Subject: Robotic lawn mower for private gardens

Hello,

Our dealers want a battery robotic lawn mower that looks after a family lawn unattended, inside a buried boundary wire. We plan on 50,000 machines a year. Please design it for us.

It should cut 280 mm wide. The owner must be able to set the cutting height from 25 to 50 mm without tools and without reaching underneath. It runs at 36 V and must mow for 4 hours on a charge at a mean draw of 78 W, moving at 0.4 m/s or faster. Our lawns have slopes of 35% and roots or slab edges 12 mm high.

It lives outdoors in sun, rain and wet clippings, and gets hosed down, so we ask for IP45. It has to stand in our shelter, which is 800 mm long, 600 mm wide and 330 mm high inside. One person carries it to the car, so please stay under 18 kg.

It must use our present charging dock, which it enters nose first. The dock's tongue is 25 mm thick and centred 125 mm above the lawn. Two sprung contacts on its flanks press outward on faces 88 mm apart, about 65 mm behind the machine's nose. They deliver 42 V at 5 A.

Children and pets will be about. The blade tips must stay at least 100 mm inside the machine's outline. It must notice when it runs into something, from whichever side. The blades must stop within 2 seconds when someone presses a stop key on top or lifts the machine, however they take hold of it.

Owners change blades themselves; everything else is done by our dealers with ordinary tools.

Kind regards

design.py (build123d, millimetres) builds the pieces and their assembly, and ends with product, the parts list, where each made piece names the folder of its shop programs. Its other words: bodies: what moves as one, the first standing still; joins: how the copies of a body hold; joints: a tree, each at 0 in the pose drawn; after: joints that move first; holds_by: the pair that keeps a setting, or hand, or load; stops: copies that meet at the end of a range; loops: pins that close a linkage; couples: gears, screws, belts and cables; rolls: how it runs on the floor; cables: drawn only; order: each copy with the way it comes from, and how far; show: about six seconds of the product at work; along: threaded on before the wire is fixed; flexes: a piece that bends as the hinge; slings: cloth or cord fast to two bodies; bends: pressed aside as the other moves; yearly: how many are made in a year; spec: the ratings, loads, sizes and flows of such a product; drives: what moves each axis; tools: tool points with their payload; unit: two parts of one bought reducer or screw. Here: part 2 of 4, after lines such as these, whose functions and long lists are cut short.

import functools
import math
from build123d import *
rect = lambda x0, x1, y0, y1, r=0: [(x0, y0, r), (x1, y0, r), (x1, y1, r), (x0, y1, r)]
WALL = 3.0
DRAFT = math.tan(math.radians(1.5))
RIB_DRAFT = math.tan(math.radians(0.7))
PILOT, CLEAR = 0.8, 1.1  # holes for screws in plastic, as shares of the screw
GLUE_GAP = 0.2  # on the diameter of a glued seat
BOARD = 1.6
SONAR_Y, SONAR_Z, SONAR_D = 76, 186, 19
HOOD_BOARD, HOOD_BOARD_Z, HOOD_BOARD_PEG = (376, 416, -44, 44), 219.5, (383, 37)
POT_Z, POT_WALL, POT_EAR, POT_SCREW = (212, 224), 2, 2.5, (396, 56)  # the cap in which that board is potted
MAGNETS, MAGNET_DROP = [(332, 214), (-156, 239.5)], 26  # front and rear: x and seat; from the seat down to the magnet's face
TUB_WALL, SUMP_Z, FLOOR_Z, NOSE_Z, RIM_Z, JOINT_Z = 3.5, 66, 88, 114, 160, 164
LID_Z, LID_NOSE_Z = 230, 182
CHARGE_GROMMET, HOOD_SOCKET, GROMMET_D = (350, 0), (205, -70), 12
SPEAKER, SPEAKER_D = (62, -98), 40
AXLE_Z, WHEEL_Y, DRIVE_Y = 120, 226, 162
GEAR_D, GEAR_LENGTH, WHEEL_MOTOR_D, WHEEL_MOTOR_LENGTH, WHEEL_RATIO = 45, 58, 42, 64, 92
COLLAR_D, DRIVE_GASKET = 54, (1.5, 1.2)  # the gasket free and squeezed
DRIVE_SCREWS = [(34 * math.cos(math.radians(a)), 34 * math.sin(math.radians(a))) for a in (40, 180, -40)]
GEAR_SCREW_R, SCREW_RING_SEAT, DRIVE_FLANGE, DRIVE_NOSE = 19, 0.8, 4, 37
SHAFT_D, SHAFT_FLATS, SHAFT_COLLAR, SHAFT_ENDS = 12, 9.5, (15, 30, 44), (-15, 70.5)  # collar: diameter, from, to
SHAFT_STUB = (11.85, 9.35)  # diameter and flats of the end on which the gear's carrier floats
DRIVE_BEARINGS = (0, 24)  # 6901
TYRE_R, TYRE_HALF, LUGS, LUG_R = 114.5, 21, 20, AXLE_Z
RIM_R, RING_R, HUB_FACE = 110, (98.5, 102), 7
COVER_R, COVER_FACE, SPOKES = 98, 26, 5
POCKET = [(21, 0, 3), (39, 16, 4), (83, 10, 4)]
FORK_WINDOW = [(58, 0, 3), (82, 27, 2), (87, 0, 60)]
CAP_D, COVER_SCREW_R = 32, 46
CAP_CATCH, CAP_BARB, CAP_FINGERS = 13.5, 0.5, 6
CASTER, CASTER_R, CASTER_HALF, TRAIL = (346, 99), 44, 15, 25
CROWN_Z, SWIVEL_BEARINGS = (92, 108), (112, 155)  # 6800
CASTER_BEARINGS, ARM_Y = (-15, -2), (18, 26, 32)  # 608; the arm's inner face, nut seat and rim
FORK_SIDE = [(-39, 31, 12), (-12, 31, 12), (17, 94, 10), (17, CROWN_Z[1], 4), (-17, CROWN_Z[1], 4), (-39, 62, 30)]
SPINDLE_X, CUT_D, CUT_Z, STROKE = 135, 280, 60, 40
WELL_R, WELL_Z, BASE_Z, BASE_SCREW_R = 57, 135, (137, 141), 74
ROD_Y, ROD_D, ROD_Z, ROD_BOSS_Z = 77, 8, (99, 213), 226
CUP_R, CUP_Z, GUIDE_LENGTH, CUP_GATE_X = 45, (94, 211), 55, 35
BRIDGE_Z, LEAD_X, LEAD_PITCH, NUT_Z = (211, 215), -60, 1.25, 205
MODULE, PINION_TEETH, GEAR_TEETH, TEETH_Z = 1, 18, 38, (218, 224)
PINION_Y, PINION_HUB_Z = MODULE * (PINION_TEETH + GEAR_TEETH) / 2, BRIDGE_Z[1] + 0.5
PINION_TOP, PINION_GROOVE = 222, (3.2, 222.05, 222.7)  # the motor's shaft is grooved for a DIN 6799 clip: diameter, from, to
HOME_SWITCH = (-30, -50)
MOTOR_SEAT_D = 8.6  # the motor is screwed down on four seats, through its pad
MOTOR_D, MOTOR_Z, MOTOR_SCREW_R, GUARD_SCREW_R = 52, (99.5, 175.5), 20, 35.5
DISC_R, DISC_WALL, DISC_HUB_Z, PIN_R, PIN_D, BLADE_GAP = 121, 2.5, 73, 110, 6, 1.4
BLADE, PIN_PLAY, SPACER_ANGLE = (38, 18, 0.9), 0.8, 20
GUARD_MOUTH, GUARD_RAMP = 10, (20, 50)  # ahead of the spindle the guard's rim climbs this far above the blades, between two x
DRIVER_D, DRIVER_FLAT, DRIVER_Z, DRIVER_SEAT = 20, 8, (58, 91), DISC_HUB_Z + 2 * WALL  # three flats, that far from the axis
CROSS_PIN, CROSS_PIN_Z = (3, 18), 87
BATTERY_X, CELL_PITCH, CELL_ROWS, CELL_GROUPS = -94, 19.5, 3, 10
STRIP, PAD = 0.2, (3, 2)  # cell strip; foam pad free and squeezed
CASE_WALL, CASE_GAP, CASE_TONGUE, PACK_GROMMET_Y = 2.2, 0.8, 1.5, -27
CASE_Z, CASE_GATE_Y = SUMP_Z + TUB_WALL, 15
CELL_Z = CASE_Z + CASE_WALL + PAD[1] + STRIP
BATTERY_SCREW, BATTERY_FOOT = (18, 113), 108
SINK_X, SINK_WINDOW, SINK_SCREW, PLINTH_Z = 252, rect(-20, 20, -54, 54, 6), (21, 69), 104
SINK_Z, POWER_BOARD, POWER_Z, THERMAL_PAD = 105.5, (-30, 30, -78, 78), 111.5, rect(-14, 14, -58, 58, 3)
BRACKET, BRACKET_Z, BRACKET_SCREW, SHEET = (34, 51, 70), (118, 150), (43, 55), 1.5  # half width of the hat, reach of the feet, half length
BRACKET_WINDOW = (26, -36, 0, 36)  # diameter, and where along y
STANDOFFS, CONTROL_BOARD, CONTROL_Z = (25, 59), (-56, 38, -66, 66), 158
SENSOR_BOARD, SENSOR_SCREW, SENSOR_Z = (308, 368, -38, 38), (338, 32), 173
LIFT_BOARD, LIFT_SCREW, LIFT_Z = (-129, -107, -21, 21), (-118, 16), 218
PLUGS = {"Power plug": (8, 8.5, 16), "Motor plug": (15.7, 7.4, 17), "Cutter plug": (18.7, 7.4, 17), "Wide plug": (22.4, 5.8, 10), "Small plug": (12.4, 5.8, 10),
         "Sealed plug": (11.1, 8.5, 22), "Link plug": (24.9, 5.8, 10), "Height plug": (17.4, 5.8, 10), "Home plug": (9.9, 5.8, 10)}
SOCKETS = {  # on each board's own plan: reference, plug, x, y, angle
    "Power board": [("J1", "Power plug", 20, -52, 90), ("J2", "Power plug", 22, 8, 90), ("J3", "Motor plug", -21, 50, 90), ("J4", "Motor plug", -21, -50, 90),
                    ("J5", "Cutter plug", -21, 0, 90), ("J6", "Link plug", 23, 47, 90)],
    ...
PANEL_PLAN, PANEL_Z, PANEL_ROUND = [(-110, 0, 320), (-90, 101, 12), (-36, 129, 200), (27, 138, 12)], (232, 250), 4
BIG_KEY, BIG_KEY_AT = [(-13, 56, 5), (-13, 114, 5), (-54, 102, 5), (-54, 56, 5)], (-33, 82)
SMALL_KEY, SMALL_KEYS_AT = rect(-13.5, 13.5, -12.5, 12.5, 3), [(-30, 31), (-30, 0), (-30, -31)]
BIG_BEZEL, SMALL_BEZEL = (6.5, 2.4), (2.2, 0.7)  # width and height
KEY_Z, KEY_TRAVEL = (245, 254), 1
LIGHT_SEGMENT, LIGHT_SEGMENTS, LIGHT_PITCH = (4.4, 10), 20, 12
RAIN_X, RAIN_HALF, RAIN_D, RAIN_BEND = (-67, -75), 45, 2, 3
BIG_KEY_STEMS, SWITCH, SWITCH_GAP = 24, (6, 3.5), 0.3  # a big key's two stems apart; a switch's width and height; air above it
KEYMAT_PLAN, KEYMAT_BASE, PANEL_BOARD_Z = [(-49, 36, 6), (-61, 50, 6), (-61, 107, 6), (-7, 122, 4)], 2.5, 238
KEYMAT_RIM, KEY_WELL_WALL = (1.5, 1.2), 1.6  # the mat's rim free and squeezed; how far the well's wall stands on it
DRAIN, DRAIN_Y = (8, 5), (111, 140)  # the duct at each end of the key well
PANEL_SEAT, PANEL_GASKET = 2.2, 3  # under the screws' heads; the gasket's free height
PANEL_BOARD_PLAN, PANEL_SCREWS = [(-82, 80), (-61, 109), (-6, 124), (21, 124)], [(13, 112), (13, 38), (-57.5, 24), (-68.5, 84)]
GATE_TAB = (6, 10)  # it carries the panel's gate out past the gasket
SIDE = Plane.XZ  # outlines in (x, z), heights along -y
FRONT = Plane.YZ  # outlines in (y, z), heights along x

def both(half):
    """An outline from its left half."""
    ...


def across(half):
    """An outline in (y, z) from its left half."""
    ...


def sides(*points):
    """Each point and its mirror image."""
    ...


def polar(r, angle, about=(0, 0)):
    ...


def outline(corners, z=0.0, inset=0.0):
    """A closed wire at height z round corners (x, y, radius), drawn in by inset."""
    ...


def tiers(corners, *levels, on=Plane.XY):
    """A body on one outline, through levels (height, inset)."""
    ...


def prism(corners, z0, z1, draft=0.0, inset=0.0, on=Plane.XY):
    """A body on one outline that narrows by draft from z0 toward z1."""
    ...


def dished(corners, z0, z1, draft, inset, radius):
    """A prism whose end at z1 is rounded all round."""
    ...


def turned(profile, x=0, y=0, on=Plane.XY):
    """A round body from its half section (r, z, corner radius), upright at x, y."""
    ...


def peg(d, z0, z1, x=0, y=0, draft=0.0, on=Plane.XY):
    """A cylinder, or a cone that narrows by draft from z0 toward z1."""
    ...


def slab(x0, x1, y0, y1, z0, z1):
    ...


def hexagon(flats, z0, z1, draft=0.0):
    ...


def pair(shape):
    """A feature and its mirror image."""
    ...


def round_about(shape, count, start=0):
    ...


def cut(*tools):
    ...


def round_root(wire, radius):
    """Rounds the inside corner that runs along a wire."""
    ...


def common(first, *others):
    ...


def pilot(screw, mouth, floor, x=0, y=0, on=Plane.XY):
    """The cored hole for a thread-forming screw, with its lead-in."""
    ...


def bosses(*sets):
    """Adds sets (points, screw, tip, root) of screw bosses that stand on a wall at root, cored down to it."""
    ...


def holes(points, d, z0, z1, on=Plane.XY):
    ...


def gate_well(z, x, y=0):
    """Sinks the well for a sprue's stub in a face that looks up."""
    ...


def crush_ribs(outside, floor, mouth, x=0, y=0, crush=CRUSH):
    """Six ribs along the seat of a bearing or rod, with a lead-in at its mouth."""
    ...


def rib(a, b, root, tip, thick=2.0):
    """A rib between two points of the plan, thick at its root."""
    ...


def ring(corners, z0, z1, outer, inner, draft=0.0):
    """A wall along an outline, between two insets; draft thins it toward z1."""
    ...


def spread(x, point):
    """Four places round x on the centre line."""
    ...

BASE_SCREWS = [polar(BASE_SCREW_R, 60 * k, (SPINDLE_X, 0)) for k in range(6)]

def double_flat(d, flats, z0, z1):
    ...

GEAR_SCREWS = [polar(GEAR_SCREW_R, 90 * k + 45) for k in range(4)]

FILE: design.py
def make_drive_housing():
    with BuildPart() as housing:
        add(peg(COLLAR_D + 3, 0, DRIVE_FLANGE, draft=DRAFT))
        for x, y in DRIVE_SCREWS:
            ear = prism([(20, -10), (41.5, -6, 5.5), (41.5, 6, 5.5), (20, 10)], 0, DRIVE_FLANGE, DRAFT)
            add(ear.rotate(Axis.Z, math.degrees(math.atan2(y, x))))
        add(peg(30.8, 1, DRIVE_NOSE, draft=RIB_DRAFT))
        gusset = common(rib((13, 0), (27, 0), 1, 30, 2.6), turned([(0, 0), (26.5, 0), (26.5, 5), (14, 29), (0, 29)]).rotate(Axis.Z, 45))
        add(round_about(gusset, 4))
        inner, outer = DRIVE_BEARINGS
        cut(turned([(0, -1), (13, -0.5), (12.2, 0.5), (12.1, inner + 6), (10.7, inner + 6), (11.1, outer), (12.1, outer), (12.2, outer + 6.5),
                    (12.42, outer + 7), (12.48, DRIVE_NOSE - 0.5), (13.3, DRIVE_NOSE + 0.5), (0, DRIVE_NOSE + 1)]))
        add([*crush_ribs(24, inner + 6, inner + 0.6), *crush_ribs(24, outer, outer + 6)])
        holes(DRIVE_SCREWS, 5 * CLEAR, -1, DRIVE_FLANGE + 1)
        holes(GEAR_SCREWS, 3.4, -1, DRIVE_FLANGE + 1)
        holes(GEAR_SCREWS, 5.5, -1, SCREW_RING_SEAT)  # for O-rings 3 x 1
    return housing.part


def make_drive_gasket():
    with BuildPart() as gasket:
        add(peg(COLLAR_D + 1.5, -DRIVE_GASKET[0], 0))
        holes([(0, 0)], GEAR_D + 1, -2, 1)
    return gasket.part


SHAFT_GROOVE, SHAFT_TAP = (9, -1.5, -0.3), (16, 20)  # for a DIN 6799 clip, with end play for the moulding's tolerance; thread and drill depth


def make_wheel_shaft():
    with BuildPart() as shaft:
        r, (inner, outer), (collar, start, end), (groove, g0, g1) = SHAFT_D / 2, SHAFT_ENDS, SHAFT_COLLAR, SHAFT_GROOVE
        stub = SHAFT_STUB[0] / 2
        add(turned([(0, inner), (stub - 0.5, inner), (stub, inner + 0.5), (stub, g0), (groove / 2, g0), (groove / 2, g1), (r, g1), (r, start),
                    (collar / 2, start), (collar / 2, end - 1), (collar / 2 - 0.4, end), (r, end), (r, outer - 0.5), (r - 0.5, outer), (0, outer)]))
        for flats, z0, z1 in ((SHAFT_STUB[1], inner - 1, -3), (SHAFT_FLATS, end + 2, outer + 1)):
            cut(*pair(slab(-8, 8, flats / 2, 8, z0, z1)))
        cut(turned([(0, outer + 1), (3, outer + 1), (3, outer - SHAFT_TAP[0]), (2.5, outer - SHAFT_TAP[0]), (2.5, outer - SHAFT_TAP[1]),
                    (0, outer - SHAFT_TAP[1] - 1.5)]))
    return shaft.part


COVER_SCREWS = [polar(COVER_SCREW_R, 90 + 360 * k / SPOKES) for k in range(SPOKES)]


def make_drive_wheel():
    with BuildPart() as wheel:
        (inner, outer), r = RING_R, WALL / 2
        seat = SHAFT_COLLAR[2] + DRIVE_Y - WHEEL_Y
        add(turned([(0, seat), (9, seat), (9.4, HUB_FACE - WALL, r), (inner + 2.6, HUB_FACE - WALL, r + WALL), (inner + 2.9, 14, r), (RIM_R - 3.4, 14, r),
                    (RIM_R - 2.7, 1 - TYRE_HALF), (RIM_R + 0.4, 1 - TYRE_HALF),
                    (RIM_R - 0.2, 17), (outer + r, 17), (outer, 17 + r), (outer - 0.1, TYRE_HALF), (outer - 0.6, TYRE_HALF + 0.5), (inner + 0.7, TYRE_HALF + 0.5),
                    (inner + 0.2, TYRE_HALF),
                    (inner - 0.2, HUB_FACE, r), (0, HUB_FACE)]))
        add(round_about(rib((8, 0), (RIM_R - 2, 0), 15, -12, 2.5) - peg(2 * inner + 2.5, HUB_FACE - 1, 16), 2 * SPOKES))
        add(turned([(61, HUB_FACE - 2), (63.2, HUB_FACE - 2), (63, -8), (61.2, -8)]))
        cut(double_flat(SHAFT_D + 0.1, SHAFT_FLATS + 0.1, seat, HUB_FACE + 1), turned([(0, seat - 1), (6.9, seat - 1), (6.2, seat + 2.2), (0, seat + 2.2)]))
        holes(COVER_SCREWS, 4 * CLEAR, 0, HUB_FACE + 1)
    return wheel.part


def make_drive_tyre():
    with BuildPart() as tyre:
        add(turned([(RIM_R + 0.4, 1 - TYRE_HALF), (TYRE_R - 0.6, 1 - TYRE_HALF, 2), (TYRE_R, 0), (TYRE_R - 0.5, TYRE_HALF, 3), (RING_R[1] - 0.1, TYRE_HALF),
                    (RING_R[1], 17 + WALL / 2), (RING_R[1] + WALL / 2, 17), (RIM_R - 0.2, 17)]))
        lug = lambda z, tip, half: outline([(TYRE_R - 3.5, -half - 1.2), (tip, -half), (tip, half), (TYRE_R - 3.5, half + 1.2)], z)
        paddle = Solid.make_loft([lug(4 - TYRE_HALF, LUG_R - 0.4, 1.4), lug(0, LUG_R, 1.8), lug(TYRE_HALF - 1.5, LUG_R - 0.4, 1.4),
                                  lug(TYRE_HALF + 0.8, TYRE_R + 1, 0.9)], ruled=True)
        add(round_about(paddle, LUGS))
    return tyre.part


def make_wheel_cover():
    with BuildPart() as cover:
        wall, edge = 2.2, TYRE_HALF - 0.5
        dish = lambda d: turned([(0, COVER_FACE - d), (30, COVER_FACE - d, 60), (89, COVER_FACE - 2.5 - d, 8), (COVER_R - 0.3 - d, edge - d * 0.6, d / 2),
                                 (COVER_R - d, 12 - d), (0, 12 - d)])
        dents = lambda d: [dished(both(plan), COVER_FACE + 1, floor - d, draft, -d - flare, (wall + d) / 2).rotate(Axis.Z, start + 360 * k / SPOKES)
                           for plan, floor, draft, flare, start in ((POCKET, 15, 0.3, 0.6, -90), (FORK_WINDOW, 19.5, 0.25, 0.8, 90)) for k in range(SPOKES)]
        add(dish(0))
        hollow, backs = dish(wall), dents(wall)
        room = hollow.cut(*backs)
        cut(room.fillet(wall / 2, new_edges(hollow, *backs, combined=room)))
        cut(*dents(0))
        add(peg(CAP_D + 4, COVER_FACE - 1, CAP_CATCH, draft=RIB_DRAFT))
        cut(peg(CAP_D, CAP_CATCH - 1, COVER_FACE + 1, draft=-RIB_DRAFT))
        bosses((COVER_SCREWS, 4, HUB_FACE, COVER_FACE - wall - 0.6))
    return cover.part


def make_wheel_cap():
    """Its fingers snap behind the cover's collar and stand on the wheel's washer. A screwdriver in the notch lifts them over their 45 degree ramps."""
    with BuildPart() as cap:
        r, top, foot = CAP_D / 2, COVER_FACE + 0.8, HUB_FACE + 1.35
        add(turned([(0, top), (r - 1.4, top), (r - 0.2, top - 1.2), (r - 0.05, CAP_CATCH - 0.1), (r + CAP_BARB, CAP_CATCH - 0.7), (r - 0.6, foot), (r - 1.4, foot),
                    (r - 1.65, top - 2), (0, top - 2)]))
        cut(*round_about(prism(rect(r - 3.4, r + 2, -3.4, 3.4), foot - 1, top - 2.4, 2 * DRAFT), CAP_FINGERS))
        cut(prism(rect(r - 1.1, r + 2, -2.2, 2.2), top - 3, top + 1, -DRAFT))
    return cap.part


# Casters
def make_caster_fork(side_holes=True):
    """Origin on the lawn under the stem. One arm; ribs open to the side."""
    with BuildPart() as fork:
        face, seat, rim = ARM_Y
        low, high = CROWN_Z
        add(prism(FORK_SIDE, -rim, -face, RIB_DRAFT, 0, SIDE))
        add(prism(rect(-15.5, 15.5, low, high - 0.2, 3), -face - 1, 7.4, RIB_DRAFT, on=SIDE))
        add(peg(12.3, -face - 1, -CASTER_HALF, -TRAIL, CASTER_R, DRAFT, SIDE))
        pocket = prism(FORK_SIDE, -rim - 1, -face - 3.5, RIB_DRAFT, 3, SIDE)
        cut(pocket.cut(peg(17, -seat, -face, -TRAIL, CASTER_R, -RIB_DRAFT, SIDE),
                       prism([(-22.5, 50), (-20, 49), (0.5, 93), (-2, 94)], -face, -seat, RIB_DRAFT, on=SIDE),
                       prism(rect(-20, 20, low + 0.2, low + 3.2), -face, 1 - rim, RIB_DRAFT, on=SIDE)))
        cut(*(prism(rect(x - 3, x + 3, low + 3.2, high - 3.4, 1), -face - 4, 4.6, RIB_DRAFT, on=SIDE) for x in (-9.4, 9.4)))
        cut(prism(rect(-4.2, 4.2, low + 3.2, high - 3.4, 1), -face - 4, -6.6, RIB_DRAFT, on=SIDE))
        cut(peg(8.05, -CASTER_HALF + 0.5, -rim, -TRAIL, CASTER_R, -RIB_DRAFT, SIDE))
        if side_holes:
            holes([(0, 0)], 8, low + 2, high + 1)
            holes([(0, 0)], 12.8, high - 0.6, high + 1)
    return fork.part


STEM_PLAY = 0.4  # between bearing and clip, for the moulding's tolerance
STEM_GROOVE = (8, RIM_Z + STEM_PLAY, RIM_Z + STEM_PLAY + 1.05)


def make_caster_stem():
    with BuildPart() as stem:
        foot, seat, (groove, g0, g1) = CROWN_Z[1] - 0.6, SWIVEL_BEARINGS[0], STEM_GROOVE
        add(turned([(0, foot - 12), (3.5, foot - 12), (4.03, foot - 11), (4.03, foot), (6.3, foot), (6.3, seat), (5, seat), (5, g0), (groove / 2, g0),
                    (groove / 2, g1), (5, g1), (5, g1 + 1.5), (4.4, g1 + 2.2), (0, g1 + 2.2)]))
    return stem.part


AXLE_HEAD, AXLE_LENGTH, AXLE_THREAD = CASTER_BEARINGS[1] + 7, 42, 13


def make_caster_axle():
    """Origin under the head, like a screw."""
    with BuildPart() as axle:
        add(turned([(0, -AXLE_LENGTH), (3.4, -AXLE_LENGTH), (4, 0.6 - AXLE_LENGTH), (4, 0), (6.1, 0), (6.1, 4.5, 0.6), (0, 4.5)]))
        with BuildSketch(Plane.XY.offset(4.5)):
            RegularPolygon(2.5, 6, major_radius=False)
        extrude(amount=-3, mode=Mode.SUBTRACT)
    return axle.part


def make_caster_spacer():
    with BuildPart() as spacer:
        add(peg(12, CASTER_BEARINGS[0] + 7, CASTER_BEARINGS[1]))
        holes([(0, 0)], 9, -20, 5)
    return spacer.part


def make_caster_wheel():
    with BuildPart() as wheel:
        inner, outer = CASTER_BEARINGS
        add(turned([(11.5, inner), (13.9, inner), (14.2, 3), (16, 4.5), (16.2, 9), (18, 11), (23, 11), (24.5, 9), (34, 9), (34.5, inner + 1), (37.3, inner + 1),
                    (36.9, 12), (26, 12), (25.9, 14),
                    (15.5, 14), (15.1, 13.5), (15, 11), (13.06, 11), (13, 6), (11.5, 5), (11.2, outer + 6), (11.1, outer), (9.6, outer), (9.5, inner + 7),
                    (11.1, inner + 7), (11.2, inner + 1)]))
        add([*crush_ribs(22, inner + 7, inner + 1.1), *crush_ribs(22, outer, outer + 5.9)])
        add(round_about(rib((13.5, 0), (35.5, 0), 11.5, -9) - peg(31, 10.5, 12), 6, 30))
    return wheel.part


def make_caster_tyre():
    with BuildPart() as tyre:
        half = CASTER_HALF
        add(turned([(37.3, 1 - half), (40, 1 - half), (CASTER_R - 0.5, -8, 8), (CASTER_R, 0), (CASTER_R - 0.5, 8, 8), (39.5, half, 3), (35, half),
                    (34, half - 0.8), (33, half), (30.5, half), (29.5, half - 0.8),
                    (28.5, half), (26.5, half), (25.9, 14), (26, 12), (36.9, 12)]))
    return tyre.part


def make_caster_cap():
    """Its spigot is pressed into the hub, and carries a 26 x 2.5 O-ring."""
    with BuildPart() as cap:
        add(turned([(0, 16), (15.5, 16), (17, 15), (17, 14), (13.11, 14), (13.035, 7.5), (12.5, 6.5), (11.2, 6.5), (11, 14), (0, 14)]))
    return cap.part


# Cutting unit: most pieces stand on the spindle's axis, at their height above the lawn.
RODS = sides((0, ROD_Y))
MOTOR_SCREWS = [polar(MOTOR_SCREW_R, 90 * k + 45) for k in range(4)]
GUARD_SCREWS = [polar(GUARD_SCREW_R, 120 * k + 60) for k in range(3)]
PINS = [polar(PIN_R, 120 * k) for k in range(3)]
GEARMOTOR_SCREWS = [(LEAD_X + dx, PINION_Y) for dx in (-8.5, 8.5)]


def make_height_base():
    """The cup's two guides sink into wells, whose floors end the stroke. Under them the rods are pressed into seats two diameters deep."""
    with BuildPart() as base:
        low, high = BASE_Z
        floor, seat = CUP_Z[1] - GUIDE_LENGTH - STROKE, ROD_Z[0]
        add([peg(2 * BASE_SCREW_R + 18, low, high, draft=RIB_DRAFT), *(peg(26, low, high, x, y, RIB_DRAFT) for x, y in RODS)])
        add([turned([(0, low + 1), (11.4, low + 1), (11.1, floor - WALL), (7.3, floor - WALL), (7.05, seat - WALL), (0, seat - WALL)], x, y) for x, y in RODS])
        cut(peg(2 * CUP_R + 3, low - 1, high + 1, draft=-DRAFT))
        cut(*(turned([(0, seat), (ROD_D / 2 + 0.1, seat), (ROD_D / 2 + 0.3, floor - 0.6), (ROD_D / 2 + 0.9, floor), (8.3, floor), (8.6, high - 0.5), (9.6, high + 0.5),
                      (0, high + 0.5)], x, y) for x, y in RODS))
        add([r for x, y in RODS for r in crush_ribs(ROD_D, seat, floor - 0.8, x, y, 0.03)])
        holes(RODS, 4.5, seat - 4, seat + 1)
        holes([(x - SPINDLE_X, y) for x, y in BASE_SCREWS], 6 * CLEAR, low - 1, high + 1)
    return base.part


ROD_TAP = (10, 13)  # thread and drill depth


def make_guide_rod():
    with BuildPart() as rod:
        length, (thread, depth), r = ROD_Z[1] - ROD_Z[0], ROD_TAP, ROD_D / 2
        end = [(0, depth + 1), (1.65, depth), (1.65, thread), (2, thread), (2, 0), (r - 0.4, 0), (r, 0.4)]
        add(turned(end + [(x, length - z) for x, z in end[::-1]]))
    return rod.part


def make_height_bridge():
    with BuildPart() as bridge:
        low, high = BRIDGE_Z
        plan = [(11, ROD_Y + 10, 9), (-12, ROD_Y + 10, 9), (LEAD_X - 16, PINION_Y + 14, 12), (LEAD_X - 16, -16, 10), (-12, -ROD_Y - 10, 9),
                (11, -ROD_Y - 10, 9), (11, -38, 4), (-22, -26, 14), (-22, 26, 14), (11, 38, 4)]
        add(prism(plan, low, high, DRAFT))
        add([peg(ROD_D + 7, high - 1, ROD_BOSS_Z, x, y, DRAFT) for x, y in RODS])
        add(pair(rib((-3, ROD_Y - 4), (LEAD_X + 18, 18), high - 1, high + 8.5, 3)))
        cut(*(peg(9, ROD_Z[1] + 3.5, ROD_BOSS_Z + 1, x, y, -DRAFT) for x, y in RODS))
        holes(RODS, ROD_D + 0.2, low - 1, ROD_Z[1])
        holes(RODS, 4.5, low, high + 3)
        holes([(LEAD_X, 0)], 8.2, low - 1, high + 1)
        holes([(LEAD_X, PINION_Y)], 7.1, low - 1, high + 1)
        holes(GEARMOTOR_SCREWS, 3.4, low - 1, high + 1)
        holes([HOME_SWITCH], 6 + GLUE_GAP, low - 1, high + 1)
    return bridge.part


def make_motor_cup():
    with BuildPart() as cup:
        low, high = CUP_Z
        foot, flange = CUP_R - (high - low) * RIB_DRAFT, high - 3.5
        add(turned([(0, low), (41, low), (41, low + 1.5), (foot, low + 1.5), (CUP_R, high), (0, high)]))
        arms = [(8, ROD_Y + 8, 7.5), (-8, ROD_Y + 8, 7.5), (-24, 34), (-24, -34), (HOME_SWITCH[0] - 8, HOME_SWITCH[1] + 6, 5),
                (HOME_SWITCH[0] - 5, HOME_SWITCH[1] - 7, 5), (-14, -62), (-8, -ROD_Y - 8, 7.5), (8, -ROD_Y - 8, 7.5), (24, -34), (24, 34)]
        add(prism(arms, high, flange, DRAFT))
        add(prism([(-40, 13), (LEAD_X - 10, 10, 9), (LEAD_X - 10, -10, 9), (-40, -13)], high, flange, DRAFT))
        round_root(Pos(0, 0, flange) * Wire.make_circle(CUP_R), WALL / 2)
        add([peg(15.6, high - 1, high - GUIDE_LENGTH, x, y, RIB_DRAFT) for x, y in RODS])
        add(pair(rib((0, CUP_R - 2), (0, ROD_Y - 6), flange + 1, BASE_Z[1] + STROKE + 2, 3)))
        add(peg(15.4, high - 2, NUT_Z - 12, LEAD_X, 0, RIB_DRAFT))
        add(rib((2 - CUP_R, 0), (LEAD_X + 6, 0), high - 2, NUT_Z - 11, 3))
        add(peg(10.5, high - 1, high - 6, *HOME_SWITCH, RIB_DRAFT))
        cut(turned([(0, low + 3.5), (foot - WALL, low + 3.5, 1.5), (CUP_R - WALL, high + 1), (0, high + 1)]))
        add([peg(12, low + 27, low + 2, x, y, -RIB_DRAFT) for x, y in GUARD_SCREWS])
        add([peg(MOTOR_SEAT_D, low + 3, MOTOR_Z[0], x, y, DRAFT) for x, y in MOTOR_SCREWS])
        cut(*(pilot(6, low, low + 24, x, y) for x, y in GUARD_SCREWS))
        bottom = high - GUIDE_LENGTH
        cut(*(turned([(0, bottom - 1), (5, bottom - 1), (5, bottom + 8), (4.55, bottom + 8), (4.3, high - GUIDE_LENGTH / 2), (4.55, high - 8), (5, high - 8), (5, high + 1), (0, high + 1)], x, y)
              for x, y in RODS))
        cut(turned([(0, NUT_Z - 13), (4.15, NUT_Z - 13), (4.15, NUT_Z - 10), (4.5, NUT_Z - 10), (4.5, NUT_Z), (4.8, high - 1.3), (7.4, high - 1.3),
                    (7.4, high + 1), (0, high + 1)], LEAD_X))
        holes([HOME_SWITCH], 6 + GLUE_GAP, high - 3.5, high + 1)
        holes([(0, 0)], 22.2, low - 1, low + 5)
        holes(MOTOR_SCREWS, 5.5, low - 1, MOTOR_Z[0] + 1)
    return cup.part


LEAD_Z = dict(tip=150, thread=206, groove=(BRIDGE_Z[0] - 1.05, BRIDGE_Z[0] - 0.1), collar=(BRIDGE_Z[1], TEETH_Z[0]), top=TEETH_Z[1])


def make_lead_screw():
    with BuildPart() as screw:
        tip, (g0, g1), (c0, c1), top = LEAD_Z["tip"], LEAD_Z["groove"], LEAD_Z["collar"], LEAD_Z["top"]
        add(turned([(0, tip), (3.4, tip), (4, tip + 0.6), (4, g0), (3.5, g0), (3.5, g1), (4, g1), (4, c0), (6.5, c0), (6.5, c1), (3.53, c1), (3.53, top - 0.6),
                    (3.1, top), (0, top)]))
    return screw.part


def toothed(teeth, z0, z1, backlash=0.3):
    """A spur gear's body, 20 degree involute, with a tooth on +x."""
    pitch = MODULE * teeth / 2
    base, tip, root = pitch * math.cos(math.radians(20)), pitch + MODULE, pitch - 1.25 * MODULE
    roll = lambda r: math.degrees(math.sqrt(max(r * r / base / base - 1, 0)) - math.acos(min(base / r, 1)))
    half = lambda r: 90 / teeth - math.degrees(backlash / 4 / pitch) + roll(pitch) - roll(r)
    radii = [root + (tip - root) * k / 4 for k in range(5)]
    edges = []
    for k in range(teeth):
        flank = lambda way, k=k: [(*polar(r, 360 * k / teeth + way * half(r)), z0) for r in radii]
        edges += [Edge.make_spline(flank(-1)), Edge.make_line(flank(-1)[-1], flank(1)[-1]), Edge.make_spline(flank(1)[::-1]),
                  Edge.make_line(flank(1)[0], flank(-1, k + 1)[0])]
    return Solid.extrude(Face(Wire(edges)), (0, 0, z1 - z0))


def make_height_gear():
    with BuildPart() as gear:
        low, high = TEETH_Z
        add(toothed(GEAR_TEETH, low, high))
        cut(turned([(6.4, high + 1), (6.6, low + 2.8), (15, low + 2.8), (15.2, high + 1)]))
        holes([(0, 0)], 7, low - 1, high + 1)
    return gear.part


def d_shaft(d, flat, z0, z1):
    return peg(d, z0, z1) - slab(flat - d / 2, d, -d, d, z0 - 1, z1 + 1)


def make_height_pinion():
    """It slides on the motor's shaft, between a shoulder and a clip."""
    with BuildPart() as pinion:
        low, high = TEETH_Z[0], PINION_TOP
        add([toothed(PINION_TEETH, low, high), peg(7.8, low + 1, PINION_HUB_Z, draft=DRAFT)])
        cut(turned([(4, high + 1), (4.1, low + 2.8), (5.8, low + 2.8), (5.9, high + 1)]), d_shaft(4.04, 3.54, PINION_HUB_Z - 1, high + 1))
    return pinion.part


def make_bellows():
    """Its flange lies between well and base, its lip between cup and guard. The stroke draws its folds out to 70% of their length."""
    with BuildPart() as bellows:
        low, wall, crest, valley, folds = CUP_Z[0], 2.7, 56.5, 48.2, 6  # wall: measured along the radius
        pitch = (WELL_Z - low - 5) / folds
        wave = [(crest if k % 2 else valley, low + 3 + k * pitch / 2) for k in range(2 * folds + 1)]
        add(turned([(41.3, low), (valley, low), *wave, (valley, WELL_Z), (WELL_R + 5, WELL_Z), (WELL_R + 5, WELL_Z + 2.5), (valley - wall, WELL_Z + 2.5),
                    *((r - wall, z) for r, z in wave[::-1]), (valley - wall, low + 1.9), (41.3, low + 1.9)]))
    return bellows.part


def motor_ring(outer, inner, hole, z0, z1):
    with BuildPart() as washer:
        add(peg(outer, z0, z1))
        holes([(0, 0)], inner, z0 - 1, z1 + 1)
        holes(MOTOR_SCREWS, hole, z0 - 1, z1 + 1)
    return washer.part


def make_motor_pad():
    return motor_ring(MOTOR_D + 3, 23, MOTOR_SEAT_D + 0.4, CUP_Z[0] + 3.5, CUP_Z[0] + 6)


def make_motor_washer():
    return motor_ring(53, 26, 5.5, CUP_Z[0] - 1.5, CUP_Z[0])


def make_disc_guard():
    """Its rim reaches under the blades at the sides and the rear, and is open to the standing grass in front."""
    with BuildPart() as guard:
        top, r = CUP_Z[0], CUT_D / 2 + 7
        add(turned([(27.5, top), (51, top, 3), (56, top - 9.5, 3), (r - 6, top - 16, 12), (r + 4, CUT_Z - 2), (r + 1, CUT_Z - 2), (r - 8, top - 18.8, 9),
                    (54.2, top - 12.3, 5), (49.3, top - 3, 1), (27.5, top - 3)]))
        add(round_about(prism([(51.5, top - 7), (56, top - 11), (r - 14, top - 16.8), (51.5, top - 6.5)], -1.1, 1.1, on=SIDE), 12, 15))
        low, high = CUT_Z - 3, CUT_Z + GUARD_MOUTH
        cut(prism([(GUARD_RAMP[0], low), (GUARD_RAMP[1], high), (CUT_D, high), (CUT_D, low)], -CUT_D, CUT_D, on=SIDE))
        holes(GUARD_SCREWS, 6 * CLEAR, top - 4, top + 1)
        gate_well(top, CUP_GATE_X)
    return guard.part


DRIVER_BORE = 77


def driver_flats(flat, z0, z1):
    """What three flats take off the driver's pilot: one for each blade, so that the disc fits wherever its pins enter the carrier."""
    return round_about(slab(flat, 12, -8, 8, z0, z1), len(PINS))


def driver_hole(z0, z1):
    return peg(DRIVER_D + 0.2, z0, z1).cut(*driver_flats(DRIVER_FLAT + 0.1, z0 - 1, z1 + 1))


def make_disc_driver():
    """A spring pin through the motor's shaft drives it, and keeps it from falling off."""
    with BuildPart() as driver:
        low, high = DRIVER_Z
        seat = DRIVER_SEAT
        add(turned([(0, low), (4.2, low), (5, low + 0.8), (5, DISC_HUB_Z - 2.5), (4, DISC_HUB_Z - 2.5), (4, DISC_HUB_Z + 0.5),
                    (DRIVER_D / 2, DISC_HUB_Z + 0.5), (DRIVER_D / 2, seat), (14, seat), (14, seat + 4), (9, seat + 4), (9, high - 0.5), (8.5, high),
                    (4.3, high), (4, high - 0.3), (4, DRIVER_BORE), (3.9, DRIVER_BORE), (3.9, DRIVER_BORE - 0.6), (0, DRIVER_BORE - 2)]))
        cut(*driver_flats(DRIVER_FLAT, DISC_HUB_Z, seat))
        holes([(0, CROSS_PIN_Z)], CROSS_PIN[0], -10, 10, FRONT)
    return driver.part


def make_disc_carrier():
    """It lies over the blades, and takes the tips of their pins. Beside each blade two pads stand on the disc, and keep the gap in which it swings."""
    with BuildPart() as carrier:
        low, hub = CUT_Z + BLADE_GAP, DRIVER_SEAT - WALL
        add(turned([(0, hub), (33, hub, 4), (58, low, 8), (DISC_R, low), (DISC_R - 0.2, low + 7), (DISC_R - 2.6, low + 7), (DISC_R - 2.8, low + WALL),
                    (58.8, low + WALL, 5), (33.8, hub + WALL, 7), (0, hub + WALL)]))
        add(round_about(rib((55, 0), (DISC_R - 2, 0), low + 2.6, low + 6, 2.2), 6, 30))
        add([peg(12.6, low + 1, low + 8, x, y, DRAFT) for x, y in PINS])
        add([pad for side in (1, -1) for pad in round_about(peg(6, low + 1, CUT_Z, PIN_R, 0, 4 * DRAFT), len(PINS), side * SPACER_ANGLE)])
        bore = (PIN_D + PIN_PLAY) / 2
        cut(*(turned([(0, low - 1), (bore + 1.5, low - 1), (bore, low + 0.5), (bore, low + 9), (0, low + 9)], x, y) for x, y in PINS))
        cut(driver_hole(hub - 1, hub + 4))
    return carrier.part


def make_cutting_disc():
    """It comes off with its blades, which hang on its three pins."""
    with BuildPart() as disc:
        low, hub = CUT_Z - DISC_WALL, DISC_HUB_Z
        add(turned([(0, hub), (30, hub, 4), (55, low, 8), (DISC_R - 0.6, low), (DISC_R, low + 0.6), (DISC_R, CUT_Z), (55.8, CUT_Z, 5), (30.8, hub + WALL, 7),
                    (0, hub + WALL)]))
        add([peg(14, low + 1, PIN_Z[0] - 0.3, x, y, 4 * DRAFT) for x, y in PINS])
        holes(PINS, PIN_D - 0.04, PIN_Z[0] - 1, CUT_Z + 1)
        holes(PINS, PIN_COLLAR[0] + 0.2, CUT_Z - PIN_COLLAR[1], CUT_Z + 1)
        cut(driver_hole(hub - 1, hub + 4))
    return disc.part


PIN_Z, PIN_COLLAR = (CUT_Z - 5, CUT_Z + 8), (9.5, 1.5)


def make_blade_pin():
    """Its knurled foot is pressed into the disc. The collar lies between disc and blade, so that the pin can't come out either way."""
    with BuildPart() as pin:
        (foot, tip), (collar, height), r = PIN_Z, PIN_COLLAR, PIN_D / 2
        add(turned([(0, foot), (r - 0.4, foot), (r, foot + 0.5), (r, CUT_Z - height), (collar / 2, CUT_Z - height), (collar / 2, CUT_Z), (r, CUT_Z), (r, tip - 1),
                    (r - 0.6, tip), (0, tip)]))
    return pin.part


BLADE_HEEL, BEVEL = 8.3, 25  # heel behind the pivot; bevel in degrees


def make_blade():
    """Origin at its pivot. It swings freely, and cuts both ways."""
    with BuildPart() as blade:
        length, width, thick = BLADE
        land = width / 2 - thick / math.tan(math.radians(BEVEL))
        add(prism([(-width / 2, 0), (width / 2, 0), (land, thick), (-land, thick)], -BLADE_HEEL, length - BLADE_HEEL, on=FRONT))
        holes([(0, 0)], PIN_D + 0.3, -1, 2)
    return blade.part


def make_hand_nut():
    """Two levers on a hub that holds a self-locking nut. Only the hub bears on the disc."""
    with BuildPart() as nut:
        top = DISC_HUB_Z
        add([peg(24.5, top - 1, top - 12, draft=DRAFT), peg(23.5, top - 1, top, draft=DRAFT)])
        add(prism(rect(-27, 27, -2, 2, 1.5), top - 1, top - 12, DRAFT))
        with BuildSketch(Plane.XY.offset(top - WALL)):
            RegularPolygon(7.975, 6, major_radius=False)
        extrude(amount=-10, taper=-0.6, mode=Mode.SUBTRACT)
        holes([(0, 0)], 10.6, top - 5, top + 1)
    return nut.part


# Battery: ten groups of three 18650 cells, on the pack's own centre
CELLS = [((i - 1) * CELL_PITCH, (j - (CELL_GROUPS - 1) / 2) * CELL_PITCH) for j in range(CELL_GROUPS) for i in range(CELL_ROWS)]
PACK_HALF = (CELL_ROWS * CELL_PITCH / 2 + 1.5, CELL_GROUPS * CELL_PITCH / 2 + 1.5)
PACK_PLAN = rect(-PACK_HALF[0], PACK_HALF[0], -PACK_HALF[1], PACK_HALF[1], 8)
PACK_TOP = CELL_Z + 65 + STRIP + PAD[1]
PACK_ROOF, BMS, BMS_POST_Y = PACK_TOP + 10, (-18, 18, -46, 46), 42
SPACER_FOOT, SPACER_FEET = 8, spread(0, (CELL_PITCH / 2, 4 * CELL_PITCH))


def make_cell_spacer():
    """Its feet end level with the cells, which enter from the other side."""
    with BuildPart() as spacer:
        r = 9.3  # for the largest 18650
        add([prism(PACK_PLAN, 0, WALL), *(peg(4, 1, -SPACER_FOOT, x, y, DRAFT) for x, y in SPACER_FEET)])
        cut(*(turned([(0, -1), (r, -1), (r, WALL - 0.8), (r + 0.3, WALL), (r + 0.3, WALL + 1), (0, WALL + 1)], x, y) for x, y in CELLS))
    return spacer.part


def cell_strip(groups):
    with BuildPart() as strip:
        half = (groups - 1) * CELL_PITCH / 2 + 4.5
        add(prism(rect(-CELL_PITCH - 5, CELL_PITCH + 5, -half, half, 2), 0, STRIP))
        holes([(-CELL_PITCH / 2, 0), (CELL_PITCH / 2, 0)], 4 * groups, -1, 1)
    return strip.part


def make_cell_link():
    return cell_strip(2)


def make_cell_terminal():
    return cell_strip(1)


def make_battery_pad():
    with BuildPart() as pad:
        add(prism(rect(-24, 24, -78, 78, 5), 0, PAD[0]))
    return pad.part


def make_battery_case():
    """The lower half of the pack's case. The cover is welded on by ultrasound, round its tongue."""
    with BuildPart() as case:
        add(dished(PACK_PLAN, BATTERY_FOOT, CASE_Z, RIB_DRAFT, -CASE_GAP - CASE_WALL, 1.5 * CASE_WALL))
        add(prism(PACK_PLAN, BATTERY_FOOT, BATTERY_FOOT + CASE_TONGUE, inset=-CASE_GAP - CASE_WALL / 2))
        cut(dished(PACK_PLAN, BATTERY_FOOT + CASE_TONGUE, CASE_Z + CASE_WALL, RIB_DRAFT, -CASE_GAP, CASE_WALL / 2))
    return case.part

def make_battery_cover():
    """Two ribs press the pad on the cells, and two posts hold the protection board on the pad."""
    with BuildPart() as cover:
        add(dished(PACK_PLAN, BATTERY_FOOT, PACK_ROOF + CASE_WALL, RIB_DRAFT, -CASE_GAP - CASE_WALL, 1.5 * CASE_WALL))
        x, y = BATTERY_SCREW
        add(pair(prism(rect(-x - 7, x + 7, PACK_HALF[1], y + 8, 5), BATTERY_FOOT, BATTERY_FOOT + WALL)))
        cut(dished(PACK_PLAN, BATTERY_FOOT, PACK_ROOF, RIB_DRAFT, -CASE_GAP, CASE_WALL / 2),
            prism(PACK_PLAN, BATTERY_FOOT - 1, BATTERY_FOOT + CASE_TONGUE, inset=-CASE_GAP - CASE_WALL / 2 - 0.05))
        holes(spread(0, BATTERY_SCREW), 6 * CLEAR, BATTERY_FOOT - 1, BATTERY_FOOT + 4)
        add([*(rib((x, -76), (x, 76), PACK_ROOF + 0.5, PACK_TOP, 1.8) for x in (BMS[0] - 2, BMS[1] + 2)),
             *pair(peg(3, PACK_ROOF + 0.5, PACK_TOP + BOARD, 0, BMS_POST_Y, RIB_DRAFT))])
        fillet(edges(Select.NEW).filter_by_position(Axis.Z, PACK_ROOF - 0.01, PACK_ROOF + 0.01), 0.8)
        holes([(0, PACK_GROMMET_Y)], GROMMET_D, PACK_ROOF - 1, PACK_ROOF + 4)
    return cover.part


# Power module and controller
def make_heat_sink():
    with BuildPart() as sink:
        add(prism(rect(*POWER_BOARD, 6), SINK_Z, SINK_Z + WALL, DRAFT, 1.5))
        add([peg(11, SINK_Z + 1, POWER_Z, x, y, 2 * DRAFT) for x, y in spread(0, SINK_SCREW)])
        add([ring(SINK_WINDOW, SINK_Z + 1, PLINTH_Z - 1.5, 0.2, 2.4, 2 * DRAFT), ring(THERMAL_PAD, SINK_Z + 2, SINK_Z + WALL + 1.5, -2.2, -0.1, 2 * DRAFT)])
        add([prism(rect(-14, 14, y - 1.7, y + 1.7, 1.6), SINK_Z + 1, FLOOR_Z + 1, 0.04) for y in range(-48, 49, 12)])
        cut(*(peg(5.6, SINK_Z - 1, POWER_Z + 1, x, y, -2 * DRAFT) for x, y in spread(0, SINK_SCREW)))
    return sink.part


def make_sink_gasket():
    with BuildPart() as gasket:
        add(ring(SINK_WINDOW, PLINTH_Z, PLINTH_Z + 2, -5.2, -0.2))
    return gasket.part


def make_bracket():
    with BuildPart() as bracket:
        (hat, reach, half), (foot, top), t = BRACKET, BRACKET_Z, SHEET
        section = [(hat - t, top, t), (hat - t, foot, 2 * t), (reach, foot), (reach, foot + t), (hat, foot + t, t), (hat, top + t, 2 * t)]
        add(prism(section + [(-x, *rest) for x, *rest in section[::-1]], -half, half, on=SIDE))
        fillet([e for e in bracket.edges().filter_by(Axis.Z) if abs(e.center().X) > reach - 0.1], 2)
        holes(spread(0, BRACKET_SCREW), 5.5, foot - 1, foot + 3)
        holes(spread(0, STANDOFFS), 4.2, top - 1, top + 3)
        holes([(0, y) for y in BRACKET_WINDOW[1:]], BRACKET_WINDOW[0], top - 1, top + 3)
    return bracket.part


def make_controller_cover():
    """It is no higher than the sockets, so that their plugs stand free. Screws go through wells in it, and through the board."""
    with BuildPart() as cover:
        x0, x1, y0, y1 = CONTROL_BOARD
        plan, wells, wall, rim = rect(x0 - 2, x1 + 2, y0 - 4, y1 + 4, 4), spread(0, STANDOFFS), 2, CONTROL_Z + BOARD
        top = rim + 7
        add(prism(plan, rim, top, DRAFT))
        cut(prism(plan, rim - 1, top - wall, DRAFT, wall))
        add([peg(11, rim, top - 1, x, y, -DRAFT) for x, y in wells])
        cut(*(peg(7, rim + 2.5, top + 1, x, y, -DRAFT) for x, y in wells))
        holes(wells, 3.4, rim - 1, rim + 3)
        cut(*(Pos(x, y) * Rot(0, 0, angle) * prism(rect(-PLUGS[plug][0] / 2 - 1, PLUGS[plug][0] / 2 + 1, -4, 4, 1.5), top - 3, top + 1)
              for _, plug, x, y, angle in SOCKETS["Controller board"]))
    return cover.part


def pot_room(mouth):
    """The inside of the hood board's cap, from its roof down to a height."""
    return prism(rect(*HOOD_BOARD, 1), POT_Z[1] - POT_WALL, mouth, -DRAFT, -1)


def pot_pegs():
    return pair(turned([(0, POT_Z[1] - 1), (2.2, POT_Z[1] - 1), (2.1, HOOD_BOARD_Z), (1.5, HOOD_BOARD_Z), (1.45, HOOD_BOARD_Z - 2.5), (1, HOOD_BOARD_Z - 3),
                        (0, HOOD_BOARD_Z - 3)], *HOOD_BOARD_PEG))


def make_hood_board_lid():
    """A cap, closed side up. The board is laid on its pegs and potted in it; only the sealed sockets stand out of the resin, downward."""
    with BuildPart() as lid:
        (rim, top), (x, y) = POT_Z, POT_SCREW
        add(prism(rect(*HOOD_BOARD, 1), top, rim, -DRAFT, -1 - POT_WALL))
        add(prism(rect(x - 8, x + 8, -y - 7, y + 7, 6), rim, rim + POT_EAR))
        cut(pot_room(rim - 1))
        add(pot_pegs())
        holes(sides(POT_SCREW), 5 * CLEAR, rim - 1, rim + 4)
    return lid.part


def make_potting():
    with BuildPart() as resin:
        add(pot_room(POT_Z[0] + 0.5))
        face = HOOD_BOARD_Z - BOARD
        cut(slab(*HOOD_BOARD, face, HOOD_BOARD_Z), *pot_pegs())
        length, width, height = PLUGS["Sealed plug"]
        cut(*(slab(x - width / 2, x + width / 2, -y - length / 2, -y + length / 2, face - height, face) for _, _, x, y, _ in SOCKETS["Hood board"]))
    return resin.part


def board(corners, screws, d, thick=BOARD):
    with BuildPart() as plate:
        add(prism(corners, 0, thick))
        holes(screws, d, -1, 3)
    return plate.part


def make_power_board():
    with BuildPart() as plate:
        add(board(rect(*POWER_BOARD), spread(0, SINK_SCREW), 5.3))
        holes([(x, y + pin) for _, plug, x, y, _ in SOCKETS["Power board"] if plug == "Power plug" for pin in (-1.98, 1.98)], 1.7, -1, 3)  # JST VH
    return plate.part


def make_controller_board():
    return board(rect(*CONTROL_BOARD), spread(0, STANDOFFS), 3.2)


def make_panel_board():
    with BuildPart() as plate:
        add(board(both(PANEL_BOARD_PLAN), sides(*PANEL_SCREWS), 4.3))
        holes(sides(*((x, RAIN_HALF) for x in RAIN_X)), RAIN_D + 0.2, -1, 3)
    return plate.part


def make_sensor_board():
    return board(rect(*SENSOR_BOARD), sides(SENSOR_SCREW), 3.2)


def make_lift_board():
    return board(rect(*LIFT_BOARD), sides(LIFT_SCREW), 3.2)


def make_hood_board():
    return board(rect(*HOOD_BOARD), sides(HOOD_BOARD_PEG), 3.2)


def make_magnet_holder():
    """Origin on its seat."""
    with BuildPart() as holder:
        low, high = -MAGNET_DROP, 0
        add(turned([(2.75, high), (11, high), (12.4, low), (10.5, low), (10.15, low + 0.5), (10.05, low + 6), (9.3, low + 6), (8.7, high - 2.5),
                    (2.75, high - 2.5)]))
    return holder.part


# Control panel
KEYS_AT = [BIG_KEY_AT, *SMALL_KEYS_AT, (BIG_KEY_AT[0], -BIG_KEY_AT[1])]
KEY_PLANS = [BIG_KEY, *([(x + u, y + v, r) for u, v, r in SMALL_KEY] for x, y in SMALL_KEYS_AT), [(x, -y, r) for x, y, r in BIG_KEY]]
STOP_STEMS = [(BIG_KEY_AT[0], BIG_KEY_AT[1] + side * BIG_KEY_STEMS / 2) for side in (1, -1)]
INFO_STEMS = [(x, -y) for x, y in STOP_STEMS]
LIGHTS_Y = [(k - (LIGHT_SEGMENTS - 1) / 2) * LIGHT_PITCH for k in range(LIGHT_SEGMENTS)]
LIGHT_WINDOWS = [rect(-LIGHT_SEGMENT[0] / 2, LIGHT_SEGMENT[0] / 2, y - LIGHT_SEGMENT[1] / 2, y + LIGHT_SEGMENT[1] / 2, 1) for y in LIGHTS_Y]


def drains(reach=DRAIN_Y[1]):
    """The two ducts from the key well out through the panel's sides; their sills are level with the keymat."""
    (width, height), x, sill = DRAIN, BIG_KEY_AT[0], PANEL_BOARD_Z + KEYMAT_BASE
    return pair(prism(rect(x - width / 2, x + width / 2, sill, sill + height, 1), -DRAIN_Y[0], -reach, -RIB_DRAFT, on=SIDE))


def make_control_panel(side_holes=True):
    with BuildPart() as panel:
        low, high = PANEL_Z
        under = high - WALL
        add(prism(both(PANEL_PLAN), low, high, DRAFT))
        fillet(panel.edges().group_by(Axis.Z)[-1], PANEL_ROUND)
        add(prism(rect(PANEL_PLAN[-1][0] - 1, PANEL_PLAN[-1][0] + GATE_TAB[0], -GATE_TAB[1] / 2, GATE_TAB[1] / 2), low, low + WALL, DRAFT))
        cut(dished(both(PANEL_PLAN), low - 1, under, DRAFT, WALL, WALL / 2))
        # the wall of the key well stands on the keymat's rim; a duct at each end drains the well
        x, half = BIG_KEY_AT[0], DRAIN[0] / 2 + 2
        add(ring(both(KEYMAT_PLAN), under + 0.5, PANEL_BOARD_Z + 0.2, -1.5, KEY_WELL_WALL, RIB_DRAFT))
        for inset in (-1.5, KEY_WELL_WALL):
            round_root(outline(both(KEYMAT_PLAN), under, inset), 1.2)
        duct = common(prism(rect(x - half, x + half, *DRAIN_Y), under + 0.5, PANEL_BOARD_Z + 0.5, RIB_DRAFT), prism(both(PANEL_PLAN), low, high, inset=2))
        add(pair(duct - prism(both(KEYMAT_PLAN), low, high)))
        cut(prism(both(KEYMAT_PLAN), PANEL_BOARD_Z + KEYMAT_RIM[1], PANEL_BOARD_Z, inset=-0.2))
        if side_holes:
            cut(*drains())
        for plan in KEY_PLANS:
            width, height = BIG_BEZEL if plan in (KEY_PLANS[0], KEY_PLANS[-1]) else SMALL_BEZEL
            add(tiers(plan, (high, -width), (high + height, -1.3)))
            cut(prism(plan, under - 0.1, high + height + 1, -RIB_DRAFT, -0.3))
        cut(*(prism(window, under - 0.1, high + 1) for window in LIGHT_WINDOWS))
        bosses((sides(*PANEL_SCREWS), 4, PANEL_BOARD_Z, under))
        # the rain electrodes lie flush in two slots, and their legs are potted
        x0, x1, gap, knee = RAIN_X[1] - 3.3, RAIN_X[0] + 3.3, RAIN_D / 2 + 0.3, RAIN_Z[1] - RAIN_BEND
        add([prism(rect(x0, x1, -RAIN_HALF - 3.6, RAIN_HALF + 3.6, 2), under + 0.5, under - 1.3, DRAFT),
             *(peg(5.6, under, knee - 3.5, x, y, DRAFT) for x, y in sides(*((x, RAIN_HALF) for x in RAIN_X)))])
        slot = across([(RAIN_HALF + gap, high + 1), (RAIN_HALF + gap, knee), (RAIN_HALF - gap, knee), (RAIN_HALF - gap, RAIN_Z[1] - gap, RAIN_BEND - gap - 0.1)])
        cut(*(prism(slot, x - gap, x + gap, on=FRONT) for x in RAIN_X))
        holes(sides(*((x, RAIN_HALF) for x in RAIN_X)), RAIN_D + GLUE_GAP, knee - 4, knee + 0.5)
    return panel.part


def make_panel_gasket():
    """Closed-cell EPDM foam: a third of its height is squeezed out by about 0.25 N a millimetre."""
    with BuildPart() as gasket:
        add(ring(both(PANEL_PLAN), LID_Z, LID_Z + PANEL_GASKET, -1, 5))
    return gasket.part


def key(plan, stems):
    with BuildPart() as cap:
        low, high = KEY_Z
        add(prism(plan, low + 1, high, RIB_DRAFT))
        fillet(cap.edges().group_by(Axis.Z)[-1], 1.5)
        add(prism(plan, low, PANEL_Z[1] - WALL, inset=-1.8))
        cut(dished(plan, low - 1, high - 2, DRAFT, 1.8, 1))
        add([peg(7, high - 1, low, x, y, RIB_DRAFT) for x, y in stems])
        cut(*(peg(4.2, low - 1, high - 2, x, y, RIB_DRAFT) for x, y in stems))
    return cap.part


def make_stop_key():
    return key(KEY_PLANS[0], STOP_STEMS)


def make_info_key():
    return key(KEY_PLANS[-1], INFO_STEMS)


def make_small_key():
    return key(SMALL_KEY, [(0, 0)])


def make_keymat():
    """Each dome returns its key, which holds it 0.2 down at rest. Its plunger crosses the last 0.1, works the switch in 0.3, and takes up the rest of the stroke."""
    with BuildPart() as mat:
        low, top, domes = PANEL_BOARD_Z, KEY_Z[0] + 0.2, STOP_STEMS + SMALL_KEYS_AT + INFO_STEMS
        foot = low + SWITCH[1] + SWITCH_GAP
        add([prism(both(KEYMAT_PLAN), low, low + KEYMAT_RIM[0]), prism(both(KEYMAT_PLAN), low + 1, low + KEYMAT_BASE, DRAFT, KEY_WELL_WALL + 0.1)])
        add([turned([(0, low + 1), (9, low + 1), (9, low + KEYMAT_BASE), (5, top - 2), (4.8, top), (0, top)], x, y) for x, y in domes])
        cut(*(turned([(0, low - 1), (8, low - 1), (8, low + KEYMAT_BASE - 0.5), (4.2, top - 2.6), (2.6, top - 2.6), (2.4, foot), (0, foot)], x, y)
              for x, y in domes))
    return mat.part


def make_light_bar():
    """A row of lenses on one flange."""
    with BuildPart() as bar:
        under, half, reach = PANEL_Z[1] - WALL, LIGHT_SEGMENT[0] / 2, LIGHTS_Y[-1] + LIGHT_SEGMENT[1] / 2
        add(prism(rect(-half, half, -reach, reach, 1), under - 1.8, under, inset=-1.5))
        add([prism(window, under, PANEL_Z[1], RIB_DRAFT, GLUE_GAP / 2) for window in LIGHT_WINDOWS])
    return bar.part


RAIN_Z = (PANEL_BOARD_Z - BOARD - 1, PANEL_Z[1] - RAIN_D / 2)


def make_rain_electrode():
    with BuildPart() as electrode:
        low, high = RAIN_Z
        with BuildLine():
            FilletPolyline((0, -RAIN_HALF, low), (0, -RAIN_HALF, high), (0, RAIN_HALF, high), (0, RAIN_HALF, low), radius=RAIN_BEND)
        with BuildSketch(Plane((0, -RAIN_HALF, low))):
            Circle(RAIN_D / 2)
        sweep()
    return electrode.part


# Bought parts, drawn simply
def plain(*shapes, less=()):
    with BuildPart() as part:
        add(list(shapes))
        if less:
            cut(*less)
    return part.part


def sleeve(outer, inner, z0, z1):
    return plain(turned([(inner / 2, z0), (outer / 2, z0), (outer / 2, z1), (inner / 2, z1)]))


@functools.cache
def make_tapping_screw(d, length):
    return plain(turned([(0, -length), (0.1 * d, -length), (d / 2, 0.8 * d - length), (d / 2, 0), (0.95 * d, 0), (0.95 * d, 0.48 * d), (0.63 * d, 0.83 * d),
                         (0, 0.83 * d)]))


@functools.cache
def make_machine_screw(d, length, head, height):
    body = turned([(0, -length), (0.4 * d, -length), (d / 2, 0.1 * d - length), (d / 2, 0), (head / 2, 0), (head / 2, height, height / 3), (0, height)])
    return plain(body, less=[hexagon(0.6 * d, height / 2, height + 1)])


def make_nut(d, flats, height, overall):
    """With a nylon insert."""
    return plain(hexagon(flats, 0, height), peg(0.94 * flats, height, overall, draft=0.35), less=[peg(d, -1, overall + 1)])


def make_e_clip(groove, outside, thick):
    return plain(peg(outside, 0, thick), less=[peg(groove, -1, 2), slab(0, outside, -0.42 * groove, 0.42 * groove, -1, 2)])


def make_bearing(bore, outside, width):
    """Inner and outer ring."""
    race = round(bore + 0.32 * (outside - bore), 1)
    return sleeve(race, bore, 0, width), sleeve(outside, race + 0.1, 0, width)


def make_shaft_seal():
    """15 x 25 x 5, with its lip and its rubber case at free size."""
    r = SHAFT_COLLAR[0] / 2
    return plain(turned([(r + 0.4, 0), (12.65, 0), (12.65, 5), (r + 0.4, 5), (r - 0.3, 3.5)]))


def make_cell():
    return plain(turned([(0, 0), (8.8, 0), (9.2, 0.5), (9.2, 63.3), (8.8, 63.8), (3.3, 63.8), (3.3, 65), (0, 65)]))


def make_gear_ring():
    bore = turned([(0, 1), (11, 1), (11, -2), (10.1, -2), (10.1, -11), (18.1, -11), (18.1, 2 - GEAR_LENGTH), (6, 2 - GEAR_LENGTH), (6, -1 - GEAR_LENGTH),
                   (0, -1 - GEAR_LENGTH)])
    return plain(peg(GEAR_D, -GEAR_LENGTH, 0), less=[bore, *(peg(3, -8, 1, x, y) for x, y in GEAR_SCREWS)])


def make_gear_carrier():
    body = turned([(0, -2.5), (10, -2.5), (10, -11.1), (18, -11.1), (18, 2.1 - GEAR_LENGTH), (4.1, 2.1 - GEAR_LENGTH), (4.1, -42), (0, -42)])
    return plain(body, less=[double_flat(SHAFT_D + 0.04, SHAFT_FLATS + 0.04, SHAFT_ENDS[0] - 1, 0), peg(SHAFT_D + 0.1, -3.2, 0)])


def make_wheel_stator():
    end = -GEAR_LENGTH - WHEEL_MOTOR_LENGTH
    return plain(turned([(2.55, -GEAR_LENGTH), (WHEEL_MOTOR_D / 2, -GEAR_LENGTH), (WHEEL_MOTOR_D / 2, end, 2), (0, end), (0, end + 3), (2.55, end + 3),
                         (2.55, end + 12), (11.4, end + 12), (11.4, -GEAR_LENGTH - 8), (2.55, -GEAR_LENGTH - 8)]))


def make_wheel_rotor():
    """With the sun pinion of the first stage."""
    end = -GEAR_LENGTH - WHEEL_MOTOR_LENGTH
    return plain(peg(5, end + 4, -44), peg(22, end + 12.1, -GEAR_LENGTH - 8.1), peg(8, -54, -44))


def make_cutter_stator():
    low, high = MOTOR_Z
    body = turned([(4.05, low - 4), (11, low - 4), (11, low), (MOTOR_D / 2, low), (MOTOR_D / 2, high, 3), (0, high), (0, high - 4), (4.05, high - 4),
                   (4.05, high - 14), (14.4, high - 14), (14.4, low + 12), (4.05, low + 12)])
    return plain(body, less=[peg(5, low - 1, low + 9, x, y) for x, y in MOTOR_SCREWS])


def make_cutter_rotor():
    low, high = MOTOR_Z
    return plain(peg(7.98, DRIVER_BORE + 0.3, high - 5), peg(28, low + 12.1, high - 14.1), less=[peg(CROSS_PIN[0], -5, 5, 0, CROSS_PIN_Z, on=FRONT)])


def make_height_gearmotor():
    """Case and output; the front face lies on z = 0."""
    case = plain(peg(25, -22, 0), peg(24.4, -56, -22), peg(7, 0, 2.5), less=[peg(4.06, -10, 3), *(peg(3, -6, 1, dx) for dx in (-8.5, 8.5))])
    groove = PINION_GROOVE[0] / 2
    foot, low, high = (z - BRIDGE_Z[0] for z in (PINION_HUB_Z, *PINION_GROOVE[1:]))
    return case, plain(peg(4, -9.9, foot), d_shaft(4, 3.5, foot, high + 1.1), less=[turned([(groove, low), (3, low), (3, high), (groove, high)])])


def make_sonar():
    return plain(turned([(0, 0), (7.2, 0), (7.2, -0.5), (8, -0.5), (8, 0), ((SONAR_D - GLUE_GAP) / 2, 0, 0.6), ((SONAR_D - GLUE_GAP) / 2, -7), (8, -7),
                         (8, -20), (0, -20)]))


def make_speaker():
    r = (SPEAKER_D - GLUE_GAP) / 2
    return plain(turned([(0, -3), (6, -4), (r - 3, -1), (r - 3, 0), (r, 0), (r, -5), (11, -8), (11, -12), (0, -12)]))


def make_grommet(wall, bore, *holes_at):
    """Its holes are drawn stretched to the cables that they grip."""
    r = GROMMET_D / 2
    body = turned([(0, -1.5), (r - 0.4, -1.5), (r + 1.2, 0), (r + 0.5, 0), (r + 0.5, wall), (r + 2, wall), (r + 2, wall + 1.5), (0, wall + 1.5)])
    return plain(body, less=[peg(bore, -2, wall + 2, 0, y) for y in holes_at])


CLIP_EYE = 5.5  # height of the eye's middle


def make_cable_clip():
    """Open at the top: a lead snaps in between its two arms."""
    return plain(prism(rect(-9, 9, 0, 2 * CLIP_EYE, 4), -3, 3, on=FRONT), peg(4, -8, 0.5),
                 less=[prism(rect(-7.3, 7.3, 1.8, 2 * CLIP_EYE - 1.8, 3), -4, 4, on=FRONT),
                       prism(across([(1.5, 2 * CLIP_EYE - 2), (3, 2 * CLIP_EYE + 1)]), -4, 4, on=FRONT)])


@functools.cache
def make_plug(kind):
    """A board socket with its keyed plug in it."""
    length, width, height = PLUGS[kind]
    return plain(slab(-length / 2, length / 2, -width / 2, width / 2, 0, height),
                 less=[slab(x - 0.6, x + 0.6, width / 2 - 0.8, width, height / 3, height + 1) for x in (-length / 4, length / 4)])


def make_protection_board():
    return plain(prism(rect(*BMS, 2), 0, BOARD), slab(-15, 15, -16, 36, BOARD, 8))


def make_tactile_switch():
    width, height = SWITCH
    return plain(slab(-width / 2, width / 2, -width / 2, width / 2, 0, height - 0.9), peg(3, 1, height))


HOOD_PLUG_EXIT = (-20, 13)  # where its lead leaves: x, z


def make_hood_connector():
    """Socket, nut and plug of an M8 connector (IEC 61076-2-104), about the lid's top face."""
    socket = plain(turned([(0, -15), (4.5, -15), (4.5, -6), (8, -6), (8, -WALL), (6, -WALL), (6, 4), (4, 4), (4, 10), (0, 10)]))
    plug = plain(peg(12, 4, 18), peg(8, 0, HOOD_PLUG_EXIT[0], 0, HOOD_PLUG_EXIT[1], 0.05, FRONT), less=[peg(8, 3, 10.2)])
    return socket, plain(hexagon(15, 0, 3), less=[peg(12, -1, 4)]), plug


def make_home_switch():
    return plain(peg(6, -3.5, 0), slab(-6, 6, -4, 4, 0, 6))
